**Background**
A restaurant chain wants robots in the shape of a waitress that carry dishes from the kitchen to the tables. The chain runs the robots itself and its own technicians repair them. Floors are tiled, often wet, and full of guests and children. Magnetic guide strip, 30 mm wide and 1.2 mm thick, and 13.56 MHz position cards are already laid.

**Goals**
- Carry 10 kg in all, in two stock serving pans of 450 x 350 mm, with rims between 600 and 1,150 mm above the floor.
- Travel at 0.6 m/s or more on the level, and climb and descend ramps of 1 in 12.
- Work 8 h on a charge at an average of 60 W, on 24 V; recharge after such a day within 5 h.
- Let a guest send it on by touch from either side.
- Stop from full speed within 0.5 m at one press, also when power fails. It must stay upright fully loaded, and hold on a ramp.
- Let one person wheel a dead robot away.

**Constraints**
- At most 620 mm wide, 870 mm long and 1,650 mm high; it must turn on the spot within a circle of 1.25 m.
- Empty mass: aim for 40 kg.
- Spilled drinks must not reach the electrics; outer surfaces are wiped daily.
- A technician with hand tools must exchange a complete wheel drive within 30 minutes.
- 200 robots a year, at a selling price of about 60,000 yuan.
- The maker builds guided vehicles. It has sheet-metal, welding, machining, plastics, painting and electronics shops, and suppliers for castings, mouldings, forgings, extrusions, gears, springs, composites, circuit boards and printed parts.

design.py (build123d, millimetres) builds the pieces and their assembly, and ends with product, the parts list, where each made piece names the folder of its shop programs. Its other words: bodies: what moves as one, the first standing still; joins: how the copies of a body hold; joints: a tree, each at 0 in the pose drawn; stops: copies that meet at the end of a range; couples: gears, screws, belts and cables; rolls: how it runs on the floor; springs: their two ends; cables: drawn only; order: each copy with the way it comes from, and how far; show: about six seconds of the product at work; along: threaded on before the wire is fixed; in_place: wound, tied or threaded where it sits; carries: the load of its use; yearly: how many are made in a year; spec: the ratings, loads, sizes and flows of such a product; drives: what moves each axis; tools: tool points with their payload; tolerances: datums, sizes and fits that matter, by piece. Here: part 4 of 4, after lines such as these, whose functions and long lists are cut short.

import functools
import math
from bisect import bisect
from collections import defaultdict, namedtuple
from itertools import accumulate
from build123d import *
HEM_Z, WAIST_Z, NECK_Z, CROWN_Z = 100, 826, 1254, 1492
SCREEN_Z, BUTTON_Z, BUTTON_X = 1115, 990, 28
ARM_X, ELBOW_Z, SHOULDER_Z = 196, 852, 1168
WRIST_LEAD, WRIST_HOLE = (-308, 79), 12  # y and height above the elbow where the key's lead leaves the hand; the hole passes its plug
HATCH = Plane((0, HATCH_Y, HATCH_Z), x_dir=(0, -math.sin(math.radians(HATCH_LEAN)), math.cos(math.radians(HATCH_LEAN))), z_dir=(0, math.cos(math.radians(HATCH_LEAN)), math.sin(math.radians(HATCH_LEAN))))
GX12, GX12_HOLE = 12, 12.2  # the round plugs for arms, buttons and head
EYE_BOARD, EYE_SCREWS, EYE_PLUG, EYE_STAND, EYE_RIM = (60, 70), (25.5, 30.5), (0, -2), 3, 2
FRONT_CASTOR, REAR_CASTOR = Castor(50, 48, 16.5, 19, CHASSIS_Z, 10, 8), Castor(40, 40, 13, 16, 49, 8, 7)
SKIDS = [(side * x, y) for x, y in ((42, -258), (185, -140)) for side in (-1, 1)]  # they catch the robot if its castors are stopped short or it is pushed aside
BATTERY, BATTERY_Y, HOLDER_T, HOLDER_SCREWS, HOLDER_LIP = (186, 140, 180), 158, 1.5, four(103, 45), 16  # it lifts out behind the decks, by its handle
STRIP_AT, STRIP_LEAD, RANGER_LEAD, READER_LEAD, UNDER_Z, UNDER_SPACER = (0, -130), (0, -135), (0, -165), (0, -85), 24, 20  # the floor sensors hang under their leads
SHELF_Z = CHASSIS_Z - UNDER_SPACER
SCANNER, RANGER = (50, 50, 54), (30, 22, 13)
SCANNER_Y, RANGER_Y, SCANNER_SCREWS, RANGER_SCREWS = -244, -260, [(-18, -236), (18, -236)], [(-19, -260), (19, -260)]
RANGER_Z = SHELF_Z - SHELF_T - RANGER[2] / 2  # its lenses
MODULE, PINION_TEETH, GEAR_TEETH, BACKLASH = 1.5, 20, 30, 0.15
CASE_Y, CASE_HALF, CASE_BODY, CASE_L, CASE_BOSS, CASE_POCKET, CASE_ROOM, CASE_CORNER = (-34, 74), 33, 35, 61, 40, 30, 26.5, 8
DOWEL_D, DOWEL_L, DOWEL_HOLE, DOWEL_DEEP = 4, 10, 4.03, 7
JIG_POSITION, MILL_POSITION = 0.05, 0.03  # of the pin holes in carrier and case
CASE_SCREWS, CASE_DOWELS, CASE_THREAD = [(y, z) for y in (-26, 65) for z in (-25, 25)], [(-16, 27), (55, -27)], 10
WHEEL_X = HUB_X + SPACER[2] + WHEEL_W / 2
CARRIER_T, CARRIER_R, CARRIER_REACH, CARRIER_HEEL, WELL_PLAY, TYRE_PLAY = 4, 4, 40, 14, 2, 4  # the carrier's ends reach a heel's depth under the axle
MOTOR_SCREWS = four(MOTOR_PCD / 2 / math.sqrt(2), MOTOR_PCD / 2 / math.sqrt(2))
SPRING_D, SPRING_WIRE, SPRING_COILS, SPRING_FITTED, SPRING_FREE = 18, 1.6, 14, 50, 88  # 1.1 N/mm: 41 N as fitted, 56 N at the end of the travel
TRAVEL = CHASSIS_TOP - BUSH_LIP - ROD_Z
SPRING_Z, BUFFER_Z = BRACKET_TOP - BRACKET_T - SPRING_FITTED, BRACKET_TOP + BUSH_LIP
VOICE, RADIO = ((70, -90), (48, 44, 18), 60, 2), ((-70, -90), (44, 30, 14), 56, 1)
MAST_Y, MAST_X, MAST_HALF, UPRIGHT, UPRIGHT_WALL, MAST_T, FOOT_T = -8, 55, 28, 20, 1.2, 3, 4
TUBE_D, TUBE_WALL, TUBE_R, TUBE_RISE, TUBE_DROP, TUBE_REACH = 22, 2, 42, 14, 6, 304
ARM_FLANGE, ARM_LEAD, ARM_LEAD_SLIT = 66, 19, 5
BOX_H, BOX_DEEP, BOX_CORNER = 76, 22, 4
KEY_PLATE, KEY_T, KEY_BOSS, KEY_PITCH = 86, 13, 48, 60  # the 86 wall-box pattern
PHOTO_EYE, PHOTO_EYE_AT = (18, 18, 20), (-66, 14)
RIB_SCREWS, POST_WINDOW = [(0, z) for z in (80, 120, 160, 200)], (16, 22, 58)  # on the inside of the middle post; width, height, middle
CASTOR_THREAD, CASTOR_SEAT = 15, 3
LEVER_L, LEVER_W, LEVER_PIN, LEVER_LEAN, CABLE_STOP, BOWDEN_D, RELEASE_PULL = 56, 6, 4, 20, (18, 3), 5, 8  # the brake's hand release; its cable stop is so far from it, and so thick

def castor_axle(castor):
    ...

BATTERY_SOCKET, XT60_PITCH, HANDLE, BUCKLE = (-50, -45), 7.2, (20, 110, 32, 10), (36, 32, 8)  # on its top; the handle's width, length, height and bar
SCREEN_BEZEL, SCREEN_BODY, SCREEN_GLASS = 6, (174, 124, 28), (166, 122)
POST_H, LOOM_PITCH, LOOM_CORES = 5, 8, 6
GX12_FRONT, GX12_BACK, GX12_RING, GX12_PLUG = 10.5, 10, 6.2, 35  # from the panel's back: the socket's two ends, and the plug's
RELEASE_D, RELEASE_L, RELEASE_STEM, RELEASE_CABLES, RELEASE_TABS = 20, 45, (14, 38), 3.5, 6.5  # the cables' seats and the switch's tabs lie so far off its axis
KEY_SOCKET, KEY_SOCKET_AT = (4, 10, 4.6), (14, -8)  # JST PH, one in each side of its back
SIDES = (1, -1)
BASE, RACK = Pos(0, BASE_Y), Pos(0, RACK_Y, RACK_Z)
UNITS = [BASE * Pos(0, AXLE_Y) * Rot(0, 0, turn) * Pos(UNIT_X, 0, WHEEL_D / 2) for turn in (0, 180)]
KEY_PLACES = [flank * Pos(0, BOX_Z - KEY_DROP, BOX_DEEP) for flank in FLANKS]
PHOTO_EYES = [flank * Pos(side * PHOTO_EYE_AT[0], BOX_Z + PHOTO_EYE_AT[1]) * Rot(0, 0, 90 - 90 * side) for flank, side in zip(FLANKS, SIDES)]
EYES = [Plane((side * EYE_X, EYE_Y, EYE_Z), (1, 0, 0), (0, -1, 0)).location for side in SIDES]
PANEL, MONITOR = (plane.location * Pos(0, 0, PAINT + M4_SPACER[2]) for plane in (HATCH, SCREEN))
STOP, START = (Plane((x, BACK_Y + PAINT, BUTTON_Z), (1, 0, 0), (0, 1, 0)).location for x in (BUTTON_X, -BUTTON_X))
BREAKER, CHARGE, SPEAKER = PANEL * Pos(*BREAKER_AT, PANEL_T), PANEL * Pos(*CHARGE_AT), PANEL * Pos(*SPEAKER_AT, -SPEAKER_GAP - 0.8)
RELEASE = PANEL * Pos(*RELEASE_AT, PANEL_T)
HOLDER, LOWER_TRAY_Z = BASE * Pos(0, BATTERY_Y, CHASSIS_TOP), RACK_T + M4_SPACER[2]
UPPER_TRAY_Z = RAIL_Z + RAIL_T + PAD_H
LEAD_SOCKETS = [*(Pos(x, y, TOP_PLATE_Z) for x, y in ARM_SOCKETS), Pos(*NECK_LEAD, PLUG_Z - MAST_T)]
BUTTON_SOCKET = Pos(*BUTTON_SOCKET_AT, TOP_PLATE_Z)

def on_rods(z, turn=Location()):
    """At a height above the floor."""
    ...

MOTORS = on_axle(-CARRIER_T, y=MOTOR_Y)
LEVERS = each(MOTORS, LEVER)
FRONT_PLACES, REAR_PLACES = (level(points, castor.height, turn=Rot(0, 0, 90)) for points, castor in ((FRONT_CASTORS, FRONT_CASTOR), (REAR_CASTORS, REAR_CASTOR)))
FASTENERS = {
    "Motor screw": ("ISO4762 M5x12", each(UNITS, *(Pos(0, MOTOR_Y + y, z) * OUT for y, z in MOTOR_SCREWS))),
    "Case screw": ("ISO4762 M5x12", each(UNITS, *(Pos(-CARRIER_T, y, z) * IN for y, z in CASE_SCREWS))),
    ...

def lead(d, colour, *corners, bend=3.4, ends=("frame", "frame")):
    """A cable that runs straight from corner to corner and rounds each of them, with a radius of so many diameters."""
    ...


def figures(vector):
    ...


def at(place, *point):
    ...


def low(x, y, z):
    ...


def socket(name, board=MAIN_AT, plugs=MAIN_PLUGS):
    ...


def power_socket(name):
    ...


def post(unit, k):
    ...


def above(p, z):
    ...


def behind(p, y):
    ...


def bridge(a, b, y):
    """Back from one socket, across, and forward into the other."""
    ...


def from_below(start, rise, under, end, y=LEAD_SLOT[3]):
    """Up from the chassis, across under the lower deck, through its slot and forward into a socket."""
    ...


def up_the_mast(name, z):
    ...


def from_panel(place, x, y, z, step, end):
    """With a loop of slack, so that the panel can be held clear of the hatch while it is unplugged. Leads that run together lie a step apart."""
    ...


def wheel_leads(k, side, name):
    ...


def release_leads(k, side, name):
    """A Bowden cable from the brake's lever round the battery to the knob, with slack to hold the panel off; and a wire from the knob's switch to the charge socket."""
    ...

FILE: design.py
def button_leads():
    """Two leads from the main board meet in the socket on the top plate. From its plug a seven-core cable runs to the stop button, and three of its cores on to the start button;
    both are wired while the torso lies open, and the plug goes in through the screen's window."""
    unders, plug = {name: at(BUTTON_SOCKET, side * 2.1, 0, -GX12_BACK) for side, name in zip(SIDES, ("stop", "start"))}, at(BUTTON_SOCKET, 0, 0, GX12_PLUG)
    upper, lower, tab = at(STOP, 0, -19, -35), at(STOP, 0, 19, -35), at(START, 0, 4.75, -35)
    return [*(lead(4, "grey", *up_the_mast(name, 1090), above(under, 1120), under) for name, under in unders.items()),
            lead(5, "grey", plug, above(plug, plug.Z + 18), above(upper, plug.Z + 18), upper),
            lead(4, "grey", lower, above(lower, BUTTON_Z - 45), above(tab, BUTTON_Z - 45), tab)]


def side_leads(k, side, name):
    """The arm's lead has a plug at each end, and is laid in before the arm is cemented. 
    The eye's has slack to plug it in with the head held above the neck."""
    over, wrist, beside = SHOULDER_Z + ARM_LEAD, ELBOW_Z + WRIST_LEAD[1], side * (ARM_X + TUBE_D / 2 + 3)
    under, plug, neck = at(LEAD_SOCKETS[k], 0, 0, -GX12_BACK), at(LEAD_SOCKETS[k], 0, 0, GX12_PLUG), at(LEAD_SOCKETS[2], side * 1.6, 0, GX12_PLUG)
    rear, front = (at(KEY_PLACES[k], way * side * (KEY_BOSS / 2 - KEY_SOCKET[0]), *KEY_SOCKET_AT) for way in (1, -1))
    eye, turn = at(EYES[k], *EYE_PLUG, -SOCKET_H), WRIST_LEAD[0] + 28
    photo, loop = at(PHOTO_EYES[k], 5, -side * PHOTO_EYE[1] / 2, BOX_DEEP + KEY_SOCKET_AT[1]), front - (0, 18, 0)
    slack = neck, above(neck, 1320), (side * 20, 75, 1320), (side * 30, 75, 1435), (eye.X, 0, 1435)
    return [lead(4, "grey", *up_the_mast(f"{name} exit", 1060), above(under, 1105), under),
            lead(4, "grey", plug, above(plug, over + 18), (side * 75, 0, over + 18), (side * 115, 0, over), (beside, 0, over), (beside, 0, ELBOW_Z - 2),
                 (beside, WRIST_LEAD[0], wrist), (rear.X, WRIST_LEAD[0], wrist), (rear.X, turn, wrist), (rear.X, turn, rear.Z), rear),
            lead(3, "grey", photo, above(photo, wrist), above(loop, wrist), loop, front),
            *(lead(1.5, colour, *(Vector(p) + (0.8 * way, 0, 0) for p in slack), *(Vector(eye.X, y, eye.Z + 1.25 * way) for y in (-20 - 8 * way, eye.Y))) for colour, way in (("red", -1), ("black", 1)))]


def loom():
    scanner, ranger = low(12, SCANNER_Y + SCANNER[1] / 2, SHELF_Z + 47), low(0, RANGER_Y + 6, RANGER_Z)
    screen, neck = at(MONITOR, LOOM_PITCH / 2, -35, -SCREEN_BODY[2]), at(LEAD_SOCKETS[2], 0, 0, -GX12_BACK)
    poles = [(colour, at(HOLDER, BATTERY_SOCKET[0] + x, BATTERY_SOCKET[1], HOLDER_T + BATTERY[2] + POST_H), power_socket("battery") + (x, 0, 0)) for colour, x in (("red", -XT60_PITCH / 2), ("black", XT60_PITCH / 2))]
    return [
        *(lead(4, colour, pole, above(pole, 275), above(behind(end, 70), 275), behind(end, 70), end) for colour, pole, end in poles),
        *(lead(4, "red", *from_panel(BREAKER, 0, 5 * way, -36, 3 * way, power_socket("breaker") + (0, 0, 4 * way))) for way in (-1, 1)),
        *(lead(3, colour, *from_panel(CHARGE, x, y, -12, 5 * way, power_socket("charge") + (0, 0, 4 * way))) for way, (colour, x, y) in enumerate(CHARGE_PINS, -1)),
        *(lead(4, colour, *bridge(power_socket(name), socket(name), 26)) for colour, name in (("black", "supply"), ("grey", "power"))),
        lead(4, "grey", *from_below(low(*STRIP_LEAD, SHELF_Z), 160, 160, socket("strip"))),
        lead(4, "grey", scanner, *from_below(scanner + (0, 18, 0), 200, 200, socket("scanner"))),
        lead(4, "grey", ranger, *from_below(low(*RANGER_LEAD, RANGER_Z), 190, 200, socket("ranger"))),
        lead(4, "grey", *from_below(low(*READER_LEAD, SHELF_Z), 160, 160, socket("reader"))),
        lead(4, "grey", *bridge(socket("radio"), post(RADIO, 0), 32)),
        lead(4, "grey", *bridge(socket("voice"), post(VOICE, 0), 34)),
        lead(4, "black", *from_panel(SPEAKER, 0, -27, -21, -16, post(VOICE, 1))),
        lead(4, "grey", *up_the_mast("screen", screen.Z), screen),
        lead(4, "grey", *up_the_mast("eyes", 1090), above(neck, 1125), neck),
        *button_leads(),
        *(cable for k, (side, name) in enumerate(zip(SIDES, NAMES)) for cable in wheel_leads(k, side, name) + release_leads(k, side, name) + side_leads(k, side, name))]


# ---- Lists for the product.
NAMES, SOCKET_H = ("left", "right"), 5
CHARGE_PINS = [("red", -1.9, 3.3), ("grey", 3.8, 0), ("black", -1.9, -3.3)]  # plus, inhibit, minus


def made(material, finish, *names):
    return {name: {"folder": name.lower().replace(" ", "_"), "material": material, "finish": finish} for name in names}


def bought(what, material, finish, grams, **more):
    return {"bought": what, "material": material, "finish": finish, "grams": grams, **more}


def thread(d, pitch, points, start, end, male=False):
    return [{"male": male, "d": d, "pitch": pitch, "from": figures((x, y, start)), "to": figures((x, y, end))} for x, y in points]


def pin_holes(seat, bores, position):
    """The tolerances of a piece that lies on its seat and is located by two pins."""
    return {"general": "ISO 2768-mK", "datums": [figures(p) for p in (seat, *bores)], "features": [{"at": figures(p), "size": "H7", "position": position, "ra": 0.8} for p in bores]}


def some(name, *numbers):
    return [f"{name}-{k}" for k in numbers]


def share(k, *names, count=1):
    """The copies that belong to side k, where each side has count of them."""
    return [copy for name in names for copy in some(name, *range(k * count + 1, (k + 1) * count + 1))]


def every(name, k=None):
    """All copies of a fastener, or those of side k."""
    count = len(FASTENERS[name][1])
    return share(0, name, count=count) if k is None else share(k, name, count=count // 2)


def way(place, *direction):
    return figures(at(place, *(direction or (0, 0, 1))) - place.position)


def put(names, heading=(0, 0, 1), travel=60):
    return {"put": [names] if isinstance(names, str) else names, "from": list(heading), "travel": travel}


def drive(name, k=None, travel=40, back=False):
    """The steps that bring in a fastener's copies, each along its own axis."""
    places, steps = dict(zip(every(name), FASTENERS[name][1])), {}
    for copy in every(name, k):
        steps.setdefault(tuple(way(places[copy], 0, 0, -1 if back else 1)), []).append(copy)
    return [put(names, heading, travel) for heading, names in steps.items()]


def group(name, first, *steps):
    return {"group": name, "steps": [{"put": [first] if isinstance(first, str) else first}, *steps]}


def joined(how, host, names):
    return [[name, host, how] for name in names]


UP, DOWN, FRONT, BACK = (0, 0, 1), (0, 0, -1), (0, -1, 0), (0, 1, 0)


def wheel_unit(k, name):
    out, inward = way(UNITS[k], 1, 0, 0), way(UNITS[k], -1, 0, 0)
    one = lambda *names: share(k, *names)
    two = lambda piece, j: share(k, piece, count=2)[j]
    bearing = lambda j: [two("Bearing inner ring", j), two("Bearing outer ring", j)]
    return [
        group(f"{name} shaft", one("Wheel shaft"), put(bearing(0), inward), put(bearing(1), out)),
        group(f"{name} case", one("Gear case"), put(f"@{name} shaft", inward, 120), put(one("Circlip"), inward), put(two("Shaft spacer", 0), inward),
              {"put": one("Gear key"), "path": [[0, 0, -8], [40 * v for v in inward]]}, put(one("Wheel gear"), inward), put(two("End washer", 0), inward), *drive("Gear screw", k), *drive("Case dowel", k),
              put(one("Diamond pin"), inward)),
        group(f"{name} unit", one("Carrier"), put(one("Motor gearbox", "Motor", "Motor brake", "Brake lever", "Motor shaft"), inward), *drive("Motor screw", k), put(one("Pinion"), out), *drive("Pinion screw", k),
              put(f"@{name} case", out), *drive("Case screw", k), put(two("Shaft spacer", 1), out), put(one("Wheel key"), DOWN), put(one("Wheel hub", "Tyre"), out), put(two("End washer", 1), out), *drive("Wheel screw", k))]


def castor_parts(k, title):
    return share(k, *(f"{title} {part}" for part in CASTOR_PARTS))


def rear_castor(k, name):
    inward = (-SIDES[k], 0, 0)
    return [group(f"{name} bracket", share(k, "Rod bracket"), put(share(k, "Bush"), DOWN, 20), put(share(k, "Wheel spring"), inward), put(share(k + 2, "Bush"), UP, 20), put(share(k, "Spring seat"), inward)),
            put(f"@{name} bracket"), *drive("Bracket screw", k, 90),
            group(f"{name} castor", castor_parts(k, "Rear castor"), put(share(k, "Rod washer")), put(share(k, "Guide rod"))), put(f"@{name} castor", DOWN, 120), put(share(k, "Rod clip"), inward, 22),
            put(share(k, "Buffer")), put(share(k + 2, "Rod washer")), *drive("Rod nut", k)]


def arm_unit(k, name):
    out, inward, title = (SIDES[k], 0, 0), (-SIDES[k], 0, 0), name.title()
    return group(f"{name} arm", f"{title} arm tube-1", put(share(k, "Arm flange"), inward), put(share(k, "Arm spigot"), inward), put(share(k, "Hand plate"), FRONT, 120), put(share(k, "Arm grommet"), inward, 20),
                 put(f"{title} arm inner-1", inward, 220), put(share(k, "Arm backing"), out), put(f"{title} arm outer-1", out))


def rack_side(k, name):
    out, inward = (SIDES[k], 0, 0), (-SIDES[k], 0, 0)
    return [put(f"@{name} rib", out), *drive("Rib screw", k), *drive("Box standoff", k, back=True), put(share(k, "Photo eye"), out), *drive("Photo eye screw", k),
            put(f"{name.title()} tray rail-1", inward), *drive("Rail screw", k)]


def shut_box(k, name):
    """With the rack on the hands, the arm's lead is drawn into the open box and both leads are plugged into the key."""
    out = (SIDES[k], 0, 0)
    return [put(share(k, "Rack grommet"), out), group(f"{name} cover", share(k, "Box cover"), put(share(k, "Exit key", "Exit key lamp"), out), *drive("Key screw", k)), put(f"@{name} cover", out), *drive("Box screw", k)]


MOTOR = "planetary gear motor 56 mm, 24 V, 14:1, 230 rpm, 1.6 N m, 2.2 A, with encoder and spring-applied brake 0.06 N m, 2.5 W, with hand release"
CASTOR = "twin-wheel castor 50, M10 x 15, 40 kg, soft polyurethane tread"
SMALL_CASTOR = "twin-wheel castor 40, M8 x 15, 25 kg, soft polyurethane tread"
CASTOR_PARTS = ("stem", "hood", "left wheel", "right wheel")
CASTORS = [*(("castor", k + 1, FRONT_CASTOR, FRONT_PLACES[k], "frame") for k in range(2)), *(("rear castor", k + 1, REAR_CASTOR, REAR_PLACES[k], f"{name} rod") for k, name in enumerate(NAMES))]
PULL_KNOB = "twist-lock pull knob for two Bowden cables, for a 20 mm hole, with warning switch 30 V, 1 A"
WHEEL = "drive wheel 106 x 30, polyurethane on aluminium, bore 12 with keyway"
STOP_BUTTON = "mushroom emergency stop switch for a 22 mm hole, twist to release, 2 NC, 10 A"
START_BUTTON = "stainless push button for a 19 mm hole, momentary, 5 A, ring lit at 12 V"
POWER_SWITCH = "rocker power switch with thermal circuit breaker 10 A, 32 V DC, snap-in 30 x 22"
CHARGE_SOCKET = "round charging socket for a 16 mm hole, 3 pins, 125 V, 7 A"
LEAD_SOCKET = "round screw-locked panel socket for a 12 mm hole, 4 pins, 125 V, 5 A"
SEVEN_PIN_SOCKET = "round screw-locked panel socket for a 12 mm hole, 7 pins, 125 V, 3 A"
TOUCH_SCREEN = "serial touch screen 8 inch, 12 V, 4 W"
EXIT_KEY = "touch exit button 86 x 86, lit, 12 V"
HATCH_OUT, LEVER_RATIO = way(HATCH.location), round(math.degrees(1 / LEVER_L), 2)
THROUGH_HATCH, THROUGH_SCREEN = [[0, 0, 145], [0, 220, 0]], [[0, 0, 10], [0, 22, 0], [0, 0, -40], [0, 80, 0]]

product = {
    "name": "Restaurant delivery robot",
    "yearly": 200,
    "pieces": {
        **made("ABS", "white paint", "Drip lip", "Skirt front", "Skirt back", "Torso front", "Torso back", "Head front", "Head back", "Left arm outer", "Left arm inner", "Right arm outer", "Right arm inner"),
        **made("ABS", "white plastic", "Hem ring", "Waist cap", "Neck plug", "Skirt backing", "Torso backing", "Shoulder backing", "Head backing", "Arm backing"),
        **made("acetal (POM)", "black plastic", "Skid"),
        **made("acrylic", "dark grey clear", "Visor"),
        **made("ABS", "black plastic", "Visor frame", "Visor mask", "Speaker ring"),
        **made("foam", "black foam", "Hatch gasket", "Screen gasket"),
        **made("mild steel S235", "#e6dfc6 paint", "Base band", "Band lug", "Sensor guard"),
        **made("mild steel S235", "black paint", "Chassis plate", "Carrier", "Rod bracket", "Battery tray", "Foot plate", "Upright", "Waist plate", "Top plate", "Shoulder bar", "Neck post", "Neck flange",
               "Arm spigot", "Arm flange", "Hand plate"),
        **made("structural steel S355", "black paint", "Left arm tube", "Right arm tube"),
        **made("alloy steel 42CrMo4", "blackened steel", "Pinion", "Wheel gear"),
        **made("steel C45", "blackened steel", "Wheel shaft", "Shaft spacer"),
        **made("steel C45", "steel", "Guide rod"),
        **made("spring steel", "zinc steel", "Wheel spring"),
        **made("aluminium 6061-T6", "aluminium", "Gear case", "Pillar", "Upper pillar"),
        **made("aluminium 5052-H32", "aluminium", "Lower deck", "Upper deck", "Board plate", "Hatch frame", "Screen frame"),
        **made("aluminium 5052-H32", "black paint", "Scanner shelf"),
        **made("aluminium 5052-H32", "white paint", "Service panel"),
        **made("stainless steel 304", "stainless steel", "Cradle", "Rib band", "Rib face", "Left tray rail", "Right tray rail", "Left button box", "Right button box", "Box cover"),
        **made("FR4", "green", "Main board", "Power board", "Driver board"),
        **made("FR4", "black", "Eye board"),
        **{name: {"bought": kind} for name, (kind, _) in FASTENERS.items()},
        **{name: {"bought": FASTENERS[name][0], "finish": "stainless steel"} for name in ("Guard screw", "Rib screw", "Rail screw", "Tray screw", "Tray nut", "Hand screw", "Panel screw", "Speaker screw")},
        "Bearing inner ring": {"bought": "BEARING 6001"},
        "Bearing outer ring": {"bought": "BEARING 6001"},
        "Rod clip": {"bought": "DIN6799 9"},
        "Circlip": bought("bore circlip DIN 472 28 x 1.2, groove 29.4 x 1.3", "spring steel", "blackened steel", 1.8, flexible=True),
        "Diamond pin": bought("diamond locating pin with a small head 4 x 4, shank 5 p6 x 7, hardened and ground", "steel", "steel", 1.3),
        "Gear key": bought("feather key with round ends, 4 x 4 x 10, DIN 6885", "steel C45", "steel", 1.2),
        "Wheel key": bought("feather key with round ends, 4 x 4 x 16, DIN 6885", "steel C45", "steel", 1.9),
        "End washer": bought("large or penny washer M4, 16 x 1.2, zinc steel", "steel", "zinc steel", 1.8),
        "Rod washer": bought("large or penny washer ISO7093 M8, 24 x 2, zinc steel", "steel", "zinc steel", 6.2),
        "Bush": bought("flanged plain bush 12 x 14 x 9, flange 20, plastic", "acetal (POM)", "grey plastic", 0.8),
        "Buffer": bought("self-adhesive rubber washer 12.5 x 20 x 3", "rubber", "black rubber", 0.7),
        "Grommet": bought("open grommet for a 14 hole in 5 mm plate", "rubber", "black rubber", 0.8),
        "Neck grommet": bought("open grommet for a 14 hole in 4 mm plate", "rubber", "black rubber", 0.6),
        "Deck grommet": bought("grommet strip for 2 mm sheet, cut to 445", "rubber", "black rubber", 6),
        **{f"{name} grommet": bought(f"split grommet with strain relief for six 4 mm cables, slot 72 x 16 in {t} mm plate", "rubber", "black rubber", 9) for name, t in (("Foot", FOOT_T), ("Loom", MAST_T))},
        "Arm grommet": bought("split grommet for an 8 hole in 3 mm plate", "rubber", "black rubber", 0.3),
        "Rack grommet": bought("split grommet for a 12 hole in 4.5 mm plate", "rubber", "black rubber", 0.5),
        "Lead socket": bought(LEAD_SOCKET, "zinc", "nickel", 6.2, threads=thread(GX12, 1, [(0, 0)], 0, GX12_FRONT, male=True)),
        "Lead socket nut": bought(LEAD_SOCKET, "brass", "nickel", 1, threads=thread(GX12, 1, [(0, 0)], 0, 2)),
        "Lead plug": bought("round cable plug with a screwed ring M12 x 1, 4 contacts, 125 V, 5 A", "zinc", "nickel", 12.6, threads=thread(GX12, 1, [(0, 0)], GX12_RING, GX12_FRONT)),
        "Button socket": bought(SEVEN_PIN_SOCKET, "zinc", "nickel", 6.2, threads=thread(GX12, 1, [(0, 0)], 0, GX12_FRONT, male=True)),
        "Button socket nut": bought(SEVEN_PIN_SOCKET, "brass", "nickel", 1, threads=thread(GX12, 1, [(0, 0)], 0, 2)),
        "Button plug": bought("round cable plug with a screwed ring M12 x 1, 7 contacts, 125 V, 3 A", "zinc", "nickel", 12.6, threads=thread(GX12, 1, [(0, 0)], GX12_RING, GX12_FRONT)),
        "Edge trim": bought("clip-on edge trim for 1.5 mm sheet, 4 x 6, cut to 920", "PVC", "light grey plastic", 21, flexible=True),
        "Battery strap": bought("webbing strap 25 x 700 with cam buckle", "fabric", "black fabric", 45, flexible=True),
        "Sensor spacer": bought("round spacer M5 x 20, bore 5.3, outside 10, nylon", "PA6", "white plastic", 1.3),
        **dict.fromkeys(("Gasket spacer", "Tray spacer"), bought("round spacer M4 x 2, bore 4.3, outside 8, stainless", "stainless steel 304", "stainless steel", 0.6)),
        "Tray foot": bought("plain weld pin 8 x 8 with a round end, stainless", "stainless steel 304", "stainless steel", 3),
        "Rib bush": bought("weld stud with internal thread M3, 5 x 20, ISO 13918 IT, stainless", "stainless steel 304", "stainless steel", 3, threads=thread(3, 0.5, [(0, 0)], 0, 7)),
        "Hand spacer": bought("aluminium round spacer M6 x 25, plain, outside 12", "aluminium", "aluminium", 5.5),
        "Motor gearbox": bought(MOTOR, "steel", "steel", 650, threads=thread(5, 0.8, MOTOR_SCREWS, 0, -10)),
        "Motor": bought(MOTOR, "steel", "grey zinc steel", 890),
        "Motor brake": bought(MOTOR, "steel", "black", 220),
        "Brake lever": bought(MOTOR, "steel", "zinc steel", 17),
        "Motor shaft": bought(MOTOR, "steel C45", "steel", 35),
        "Wheel hub": bought(WHEEL, "aluminium", "aluminium", 175),
        "Tyre": bought(WHEEL, "polyurethane", "#b5482a plastic", 95),
        "Castor stem": bought(CASTOR, "steel", "zinc steel", 23.3, threads=thread(FRONT_CASTOR.stem, 1.5, [(0, 0)], 0, CASTOR_THREAD, male=True)),
        "Castor hood": bought(CASTOR, "PA6", "black plastic", 27.6),
        **{f"Castor {name} wheel": bought(CASTOR, "polyurethane", "dark grey plastic", 19) for name in NAMES},
        "Rear castor stem": bought(SMALL_CASTOR, "steel", "zinc steel", 14.7, threads=thread(REAR_CASTOR.stem, 1.25, [(0, 0)], 0, CASTOR_THREAD, male=True)),
        "Rear castor hood": bought(SMALL_CASTOR, "PA6", "black plastic", 17.2),
        **{f"Rear castor {name} wheel": bought(SMALL_CASTOR, "polyurethane", "dark grey plastic", 8.7) for name in NAMES},
        "Battery": bought("lithium iron phosphate battery 24 V, 30 Ah, 768 Wh, with protection board (BMS), thermistor, handle and XT60 socket", "ABS", "blue plastic", 7400),
        "Obstacle scanner": bought("infrared obstacle scanner, 0.2 to 3 m, 12 V, 2 W", "PC", "black plastic", 190, threads=thread(4, 0.7, [(x, y - SCANNER_Y) for x, y in SCANNER_SCREWS], 0, 9)),
        "Range sensor": bought("infrared range sensor, 0.1 to 0.8 m, 5 V, 0.2 W", "ABS", "black plastic", 8),
        "Strip sensor": bought("magnetic guide strip sensor, 16 points, 12 V, 0.6 W", "ABS", "black plastic", 160),
        "Card reader": bought("card reader 13.56 MHz, 12 V, 1 W", "ABS", "black plastic", 90),
        "Voice unit": bought("voice recorder and player with amplifier, 12 V, 3 W", "ABS", "grey plastic", 45),
        "Radio unit": bought("serial radio 433 MHz, 5 V, 0.3 W", "ABS", "grey plastic", 25),
        "Breaker": bought(POWER_SWITCH, "PA6", "black plastic", 22),
        "Breaker rocker": bought(POWER_SWITCH, "PA6", "red plastic", 3),
        "Charge socket": bought(CHARGE_SOCKET, "zinc", "nickel", 12, threads=thread(16, 1, [(0, 0)], 0, 11.5, male=True)),
        "Charge socket nut": bought(CHARGE_SOCKET, "brass", "nickel", 1.4, threads=thread(16, 1, [(0, 0)], 0, 2)),
        "Release body": bought(PULL_KNOB, "zinc", "nickel", 50, threads=thread(RELEASE_D, 1, [(0, 0)], 0, -14, male=True)),
        "Release knob": bought(PULL_KNOB, "PA6", "black plastic", 16),
        "Release nut": bought(PULL_KNOB, "brass", "nickel", 6, threads=thread(RELEASE_D, 1, [(0, 0)], 0, 4)),
        "Speaker": bought("loudspeaker with a square frame, 66 mm, 8 ohm, 5 W", "steel", "black", 138),
        "Screen": bought(TOUCH_SCREEN, "ABS", "black plastic", 450),
        "Screen glass": bought(TOUCH_SCREEN, "glass", "#15202c plastic", 60),
        "Stop button": bought(STOP_BUTTON, "PA6", "yellow plastic", 14, threads=thread(22, 1.5, [(0, 0)], -13, -0.5, male=True)),
        "Stop button head": bought(STOP_BUTTON, "PA6", "red plastic", 14),
        "Stop button contacts": bought(STOP_BUTTON, "PA6", "grey plastic", 28),
        "Stop button nut": bought(STOP_BUTTON, "PA6", "grey plastic", 4, threads=thread(22, 1.5, [(0, 0)], 0, 6)),
        "Start button": bought(START_BUTTON, "stainless steel 304", "stainless steel", 22, threads=thread(19, 1, [(0, 0)], 0, -16, male=True)),
        "Start button cap": bought(START_BUTTON, "stainless steel 304", "stainless steel", 3.6),
        "Start button nut": bought(START_BUTTON, "brass", "nickel", 4.2, threads=thread(19, 1, [(0, 0)], 0, 3)),
        "Exit key": bought(EXIT_KEY, "PC", "black plastic", 95, threads=thread(3, 0.5, [(side * KEY_PITCH / 2, 0) for side in SIDES], 0, 9)),
        "Exit key lamp": bought(EXIT_KEY, "PC", "#3040ff plastic", 0.2),
        "Photo eye": bought("diffuse photoelectric sensor, 0.8 m, 12 V, 0.3 W", "PC", "black plastic", 12, threads=thread(3, 0.5, [(3, -5), (3, 5)], 0, 8)),
        "Lower tray": bought("stainless serving pan 450 x 350 x 20", "stainless steel 304", "stainless steel", 860),  # bought plain; the maker drills its six holes
        "Upper tray": bought("stainless serving pan 450 x 350 x 48", "stainless steel 304", "stainless steel", 1030),
        "Scarf": bought("chiffon neckerchief", "fabric", "#d6a3dc fabric", 12),
        "Sign": bought("acrylic tent card stand 310 x 135, with its card", "acrylic", "white plastic", 210, prop=True),
        "Bowl": bought("melamine bowl 146", "melamine", "black plastic", 190, prop=True),
    },
    "bodies": {
        "frame": ["Chassis plate-1"],
        **{f"{name} wheel": share(k, "Wheel shaft", "Wheel gear", "Gear key", "Wheel key", "Wheel hub", "Tyre", "Gear screw", "Wheel screw") + share(k, "Bearing inner ring", "Shaft spacer", "End washer", count=2)
           for k, name in enumerate(NAMES)},
        **{f"{name} motor": share(k, "Motor shaft", "Pinion", "Pinion screw") for k, name in enumerate(NAMES)},
        **{f"{name} brake lever": share(k, "Brake lever") for k, name in enumerate(NAMES)},
        **{f"{name} rod": share(k, "Guide rod", "Rear castor stem", "Rod washer", "Rod clip", "Spring seat", "Buffer", "Rod nut") + share(k + 2, "Rod washer") for k, name in enumerate(NAMES)},
        **{f"{kind} {part} {k}": some(f"{kind.capitalize()} {part}", k) for kind, k, *_ in CASTORS for part in CASTOR_PARTS[1:]},
        "stop head": ["Stop button head-1"], "start cap": ["Start button cap-1"], "rocker": ["Breaker rocker-1"], "release knob": ["Release knob-1"],
    },
    "joins": [
        *(join for k, name in enumerate(NAMES) for join in [
            *joined("press", f"Rod bracket-{k + 1}", some("Bush", k + 1, k + 3)), [f"Buffer-{k + 1}", f"Rod washer-{k + 3}", "glue"],
            [*share(k, "Castor nut", "Castor stem"), "glue"], [*share(k, "Rear castor stem", "Guide rod"), "glue"],  # thread locker on the castors' stems
            *joined("press", f"Gear case-{k + 1}", share(k, "Case dowel", "Diamond pin")), *joined("press", f"Wheel shaft-{k + 1}", share(k, "Bearing inner ring", count=2)),
            *joined("glue", f"Wheel shaft-{k + 1}", share(k, "Gear screw", "Wheel screw")), [f"Pinion screw-{k + 1}", f"Pinion-{k + 1}", "glue"],  # thread locker, as on every screw of the wheel units
            *joined("weld", f"{name.title()} arm tube-1", share(k, "Arm spigot", "Arm flange", "Hand plate")),
            *joined("glue", f"{name.title()} arm inner-1", [f"Arm flange-{k + 1}", f"{name.title()} arm outer-1"]),
            *joined("glue", f"Arm backing-{k + 1}", [f"{name.title()} arm {half}-1" for half in ("inner", "outer")]),
            *joined("glue", f"Skirt backing-{k + 1}", ["Skirt front-1", "Skirt back-1"]), *(join for strip in share(k, "Torso backing", "Shoulder backing") for join in joined("glue", strip, ["Torso front-1", "Torso back-1"])),
            *joined("weld", f"Rib face-{k + 1}", share(k, "Rib band") + share(k, "Rib bush", count=len(RIB_SCREWS)))]),
        ["Battery strap-1", "Battery tray-1", "tie"], *joined("clamp", "Cradle-1", some("Edge trim", 1, 2)),
        *joined("weld", "Base band-1", share(0, "Band lug", count=4)), *joined("press", "Base band-1", every("Guard nut")),
        *joined("press", "Board plate-1", every("Board standoff") + every("Unit nut") + every("Plate nut")), *joined("press", "Upper deck-1", every("Mast nut")),
        *(join for plate in ("Foot plate-1", "Waist plate-1", "Top plate-1") for join in joined("weld", plate, share(0, "Upright", count=4))),
        *joined("weld", "Shoulder bar-1", ["Top plate-1", "Neck post-1"]), ["Neck flange-1", "Neck post-1", "weld"],
        *joined("glue", "Skirt front-1", ["Skirt back-1", "Waist cap-1", "Hem ring-1", "Drip lip-1"]), *joined("glue", "Skirt back-1", ["Waist cap-1", "Hem ring-1", "Hatch frame-1"]),
        *joined("glue", "Torso front-1", ["Torso back-1", "Neck plug-1"]), *joined("glue", "Torso back-1", ["Neck plug-1", "Screen frame-1"]),
        *joined("press", "Hatch frame-1", every("Panel nut")), *joined("press", "Screen frame-1", every("Screen nut")), *joined("weld", "Upper tray-1", share(0, "Tray foot", count=4)),
        ["Head back-1", "Head front-1", "glue"], *joined("glue", "Head backing-1", ["Head front-1", "Head back-1"]), ["Visor frame-1", "Head front-1", "snap"], *joined("glue", "Visor mask-1", ["Visor-1", "Visor frame-1"]),
        ["Breaker-1", "Service panel-1", "snap"], *joined("press", "Cradle-1", every("Box standoff")), *joined("weld", "Cradle-1", ["Left button box-1", "Right button box-1"]),
        *joined("glue", "Right tray rail-1", every("Tray pad", 0)), *joined("glue", "Left tray rail-1", every("Tray pad", 1)),
        *(["Upper tray-1", pad, "rests"] for pad in every("Tray pad")), ["Sign-1", "Lower tray-1", "rests"], ["Bowl-1", "Upper tray-1", "rests"],
    ],
    "joints": [
        *(joint for k, name in enumerate(NAMES) for joint in [
            {"name": f"{name} wheel", "type": "hinge", "on": "frame", "moves": f"{name} wheel", "at": figures(at(UNITS[k], WHEEL_X, 0, 0)), "axis": [1, 0, 0]},
            {"name": f"{name} motor", "type": "hinge", "on": "frame", "moves": f"{name} motor", "at": figures(MOTORS[k].position), "axis": [1, 0, 0]},
            {"name": f"{name} brake lever", "type": "hinge", "on": "frame", "moves": f"{name} brake lever", "at": figures(LEVERS[k].position), "axis": way(LEVERS[k], 0, -1, 0), "range": [0, RELEASE_PULL * LEVER_RATIO]},
            {"name": f"{name} suspension", "type": "slide", "on": "frame", "moves": f"{name} rod", "at": figures(REAR_PLACES[k].position), "axis": [0, 0, 1], "range": [0, TRAVEL]}]),
        *(joint for kind, k, castor, place, on in CASTORS for joint in [
            {"name": f"{kind} swivel {k}", "type": "hinge", "on": on, "moves": f"{kind} hood {k}", "at": figures(place.position), "axis": [0, 0, 1]},
            *({"name": f"{kind} {name} wheel {k}", "type": "hinge", "on": f"{kind} hood {k}", "moves": f"{kind} {name} wheel {k}", "at": figures((place * castor_axle(castor)).position), "axis": [1, 0, 0]} for name in NAMES)]),
        {"name": "release", "type": "slide", "on": "frame", "moves": "release knob", "at": figures(RELEASE.position), "axis": HATCH_OUT, "range": [0, RELEASE_PULL]},
        {"name": "stop", "type": "slide", "on": "frame", "moves": "stop head", "at": figures(STOP.position), "axis": [0, -1, 0], "range": [0, 5]},
        {"name": "start", "type": "slide", "on": "frame", "moves": "start cap", "at": figures(START.position), "axis": [0, -1, 0], "range": [0, 2.5]},
        {"name": "power", "type": "hinge", "on": "frame", "moves": "rocker", "at": figures(BREAKER.position), "axis": way(BREAKER, 0, 1, 0), "range": [-16, 0]},
    ],
    "stops": [stop for k, name in enumerate(NAMES) for stop in [
        {"joint": f"{name} suspension", "at": 0, "between": [f"Buffer-{k + 1}", f"Bush-{k + 3}"]},
        {"joint": f"{name} suspension", "at": TRAVEL, "between": share(k, "Rod washer", "Bush")}]],
    "couples": [couple for k, name in enumerate(NAMES) for couple in [
        {"follows": f"{name} motor", "drive": f"{name} wheel", "ratio": -GEAR_TEETH / PINION_TEETH, "between": share(k, "Pinion", "Wheel gear")},
        {"follows": f"{name} brake lever", "drive": "release", "ratio": LEVER_RATIO, "cable": True}]],
    "springs": [{"copy": f"Wheel spring-{k + 1}", "from": [f"{NAMES[k]} rod", figures(foot.position)], "to": ["frame", figures(at(foot, 0, 0, SPRING_FITTED))]} for k, foot in enumerate(on_rods(SPRING_Z))],
    "rolls": {"along": [0, -1, 0], "wheels": [*([f"{name} wheel", f"Tyre-{k}"] for k, name in enumerate(NAMES, 1)),
                                              *([f"{kind} {name} wheel {k}", f"{kind.capitalize()} {name} wheel-{k}"] for kind, k, *_ in CASTORS for name in NAMES)]},
    # 1.6 N m x 30 / 20 x 0.96; the drivers limit the current to 3.5 A, and the controller its ramps to 0.3 m/s2 up (0.15 on a slope) and 0.8 down.
    # Without current the brakes close: 0.06 N m x 21 and the gears' drag give 55 N at the tyres. Loaded, that stops it at 1 m/s2, in 0.35 m from full speed. On a slope of 1 in 12 the brakes alone give 48 N against 45, too little to rely on.
    # Floor cards slow it to 0.3 m/s for a ramp, so that it stops as short on the way down.
    # The knob in the service panel lifts both brakes without current, and a twist locks it; about 25 N then wheel the robot away.
    "drives": [{"joint": f"{name} wheel", "by": share(k, "Motor gearbox", "Motor shaft"), "rated": 2.3, "peak": 3.6, "speed": 900, "brake": True} for k, name in enumerate(NAMES)],
    "tools": [{"on": "Upper tray-1", "at": figures(at(RACK, 0, 0, UPPER_TRAY_Z)), "payload_kg": 10}],  # the two trays share it
    "carries": [{"on": ["Upper tray-1"], "newtons": 60}, {"on": ["Lower tray-1"], "newtons": 40}],
    # Rails and what hangs on them. Each cable has all the cores of its keyed plug, its return among them; the power board joins the rails.
    #   24 V, 10 A: battery, fuse 15 A on the power board, breaker in the service panel, and back. The processor reads this voltage, warns at 25.4 V and drives home.
    #   Charging, 5 A: socket, blocking diodes, fuse 7.5 A, battery; the socket's pins are dead without the charger. Its plug ties the third pin to minus, which holds the stop circuit open.
    #     The release knob's switch ties the same two pins, so the robot can't drive with its brakes lifted by hand.
    #   24 V switched, 7.3 A: relay, soft-start transistor (2 A of inrush), one cable to each driver board, and from there one to its motor (3.5 A at most) and one to its brake (0.1 A).
    #   12 V, 2 A: regulator on the power board to the main board, which feeds screen, voice unit (and its speaker), strip sensor, card reader and scanner, a cable each,
    #     the start button over the torso's plug, and the eyes over a plug at the neck.
    #   5 V, 0.5 A: regulator on the main board, for the processor, both encoders, range sensor and radio, a cable each; one signal cable goes to each driver and one to the power board.
    #   Stop circuit: the button's first contact lies in the relay's coil, its second in the enable line of the transistor, both bridges and both brakes. Either alone cuts the drives and lets the brakes close.
    #     Its four cores and the start button's three pass the torso's plug; if that is left out, the circuit is open.
    #     The logic stays on. It reads the relay's load side, won't start with a welded contact, and waits for the start button after a stop.
    #   The sensors' outputs are open collector or 5 V serial.
    #   On the main board the 12 V units have JST XH plugs and the 5 V units the smaller PH; the eyes (PH, 2 pins) and the stop button (PH, 5 pins) fit only their own sockets.
    "cables": loom(),
    "order": [
        {"put": ["Chassis plate-1"]},
        *(step for k, name in enumerate(NAMES) for step in [*wheel_unit(k, name), put(f"@{name} unit", DOWN, 160), *drive("Foot screw", k, 70)]),
        *(step for k, name in enumerate(NAMES) for step in [put(castor_parts(k, "Castor"), DOWN), *drive("Castor nut", k), *rear_castor(k, name)]), put(share(0, "Grommet", count=3)),
        put(share(0, "Skid", count=len(SKIDS)), DOWN), *drive("Skid screw", travel=70), put("Battery tray-1"), *drive("Battery tray screw"),
        put(share(0, "Pillar", count=4)), *drive("Pillar screw", travel=70), *drive("Pillar stud"),
        put(share(0, "Sensor spacer", count=8), DOWN, 80), put(["Strip sensor-1", "Card reader-1"], DOWN), *drive("Sensor screw"),
        group("shelf", "Scanner shelf-1", put("Obstacle scanner-1"), *drive("Scanner screw"), put("Range sensor-1", DOWN), *drive("Ranger screw")),
        put("@shelf", DOWN, 100), *drive("Shelf screw", travel=70),
        group("band", "Base band-1", put(share(0, "Band lug", count=4)), *drive("Guard nut")),
        put("@band", UP, 200), *drive("Lug screw", travel=140), put("Sensor guard-1", FRONT, 80), *drive("Guard screw"),
        group("electrics", "Board plate-1", *drive("Board standoff", back=True), *drive("Unit nut"), *drive("Plate nut", travel=20), put(["Main board-1", "Power board-1", "Driver board-1", "Driver board-2"], BACK),
              *drive("Board screw"), put(["Voice unit-1", "Radio unit-1"], BACK), *drive("Unit screw"), put("Lower deck-1", DOWN), put("Deck grommet-1", DOWN), *drive("Plate screw", 0)),
        put("@electrics"), put(share(0, "Upper pillar", count=4)),
        group("deck", "Upper deck-1", *drive("Mast nut")), put("@deck"), *drive("Deck screw"), *drive("Plate screw", 1),
        group("mast", "Foot plate-1", put(share(0, "Upright", count=4)), put("Waist plate-1", UP, 400), put("Top plate-1"), put("Shoulder bar-1"), put("Neck post-1"), put("Neck flange-1"),
              put(["Neck grommet-1", "Foot grommet-1", "Loom grommet-1"], UP, 12), put([*some("Lead socket", 1, 2, 3), "Button socket-1"], DOWN, 20),
              put([*some("Lead socket nut", 1, 2, 3), "Button socket nut-1"], UP, 20)),
        put("@mast"), *drive("Mast washer"), *drive("Mast screw"),
        group("hatch frame", "Hatch frame-1", *drive("Panel nut")), group("screen frame", "Screen frame-1", *drive("Screen nut")),
        group("skirt", "Skirt back-1", put("@hatch frame", FRONT, 300), put(["Waist cap-1", "Hem ring-1", *some("Skirt backing", 1, 2)], FRONT, 300), put("Skirt front-1", FRONT, 350), put("Drip lip-1", FRONT)),
        put("@skirt", UP, 1200), *drive("Waist washer"), *drive("Waist screw"),
        {"put": ["Battery-1"], "path": THROUGH_HATCH}, {"put": ["Battery strap-1"], "in_place": "tied"},
        group("panel", "Service panel-1", put(["Breaker-1", "Breaker rocker-1"], HATCH_OUT), put("Charge socket-1", way(PANEL, 0, 0, -1)), put("Charge socket nut-1", HATCH_OUT), *drive("Speaker screw"),
              put("Speaker ring-1", way(PANEL, 0, 0, -1)), put("Speaker-1", way(PANEL, 0, 0, -1)), *drive("Speaker nut"),
              put(["Release body-1", "Release knob-1"], HATCH_OUT), put("Release nut-1", way(PANEL, 0, 0, -1))),
        put("Hatch gasket-1", HATCH_OUT), put(share(0, "Gasket spacer", count=8), HATCH_OUT), put("@panel", HATCH_OUT, 80), *drive("Panel screw"),

        group("torso", "Torso back-1", put("@screen frame", FRONT, 120), put(["Stop button-1", "Stop button head-1"], BACK), put("Stop button nut-1", FRONT, 100), put("Stop button contacts-1", FRONT, 100),
              put(["Start button-1", "Start button cap-1"], BACK), put("Start button nut-1", FRONT, 100), put(["Neck plug-1", *share(0, "Torso backing", "Shoulder backing", count=2)], FRONT, 100), put("Torso front-1", FRONT, 200)),
        put("@torso", UP, 450), *drive("Neck screw"),
        *(step for k, name in enumerate(NAMES) for step in [arm_unit(k, name), put(f"@{name} arm", (SIDES[k], 0, 0), 260)]), *drive("Shoulder screw", travel=120),
        {"put": [*some("Lead plug", 1, 2), "Button plug-1"], "path": THROUGH_SCREEN}, put("Lead plug-3"),
        put("Screen gasket-1", BACK), put(share(2, "Gasket spacer", count=4), BACK), put(["Screen-1", "Screen glass-1"], BACK), *drive("Screen screw"),
        group("eyes", "Visor frame-1", put(some("Eye board", 1, 2), BACK), *drive("Eye screw"), put("Visor mask-1", FRONT, 160), put("Visor-1", FRONT, 160)),
        group("head", "Head front-1", put("Head backing-1", BACK), put("Head back-1", BACK), put("@eyes", FRONT, 160)),
        put("@head"), *drive("Head screw"),
        *(group(f"{name} rib", share(k, "Rib face"), put(share(k, "Rib bush", count=len(RIB_SCREWS)) + share(k, "Rib band"), (-SIDES[k], 0, 0))) for k, name in enumerate(NAMES)),
        group("rack", "Cradle-1", put("Left button box-1", (1, 0, 0)), put("Right button box-1", (-1, 0, 0)), put("Edge trim-1", FRONT), put("Edge trim-2", BACK),
              put(share(0, "Tray spacer", count=6)), put("Lower tray-1", UP, 320), *drive("Tray screw"), *drive("Tray nut"),
              *(step for k, name in enumerate(NAMES) for step in rack_side(k, name)), *drive("Tray pad")),
        put(share(0, "Hand spacer", count=4)), {"put": ["@rack"], "path": [[0, 0, 2], [0, -400, 0]]}, *drive("Hand screw", travel=60),
        *(step for k, name in enumerate(NAMES) for step in shut_box(k, name)),
        {"put": ["Sign-1"], "path": [[0, 0, 25], [0, -200, 0]]}, group("tray", "Upper tray-1", put(share(0, "Tray foot", count=4), DOWN)),
        {"put": ["@tray"], "path": [[0, 0, 12], [0, -420, 0]]}, put("Bowl-1"), {"put": ["Scarf-1"], "in_place": "tied"},
    ],
    "show": [
        {"move": {"start": 2.5}, "seconds": 0.2},
        {"move": {"start": 0}, "seconds": 0.2},
        {"light": True, "seconds": 0.3},
        {"move": {"roll": 700}, "seconds": 2},
        {"move": {"left suspension": 8, "right suspension": 8}, "seconds": 0.4},
        {"move": {"left suspension": 0, "right suspension": 0}, "seconds": 0.4},
        {"move": {"left wheel": 360, "right wheel": -360}, "seconds": 1.2},
        {"move": {"roll": 1200}, "seconds": 1.5},
    ],
    # The carrier's pin holes are reamed through hardened bushes of one jig; the case's are reamed in the clamping that bores its bearing seat.
    "tolerances": {"Carrier": pin_holes((0, 0, 0), [(-CARRIER_T / 2, y, z) for y, z in CASE_DOWELS], JIG_POSITION),
                   "Gear case": pin_holes((0, (CASE_Y[0] - CASE_ROOM) / 2, 0), [(-z, y, DOWEL_DEEP / 2) for y, z in CASE_DOWELS], MILL_POSITION)},
    "spec": {"size": [556, 780, CROWN_Z], "grams": 40000, "volts": 24, "watts": 60, "run_hours": 8},
}
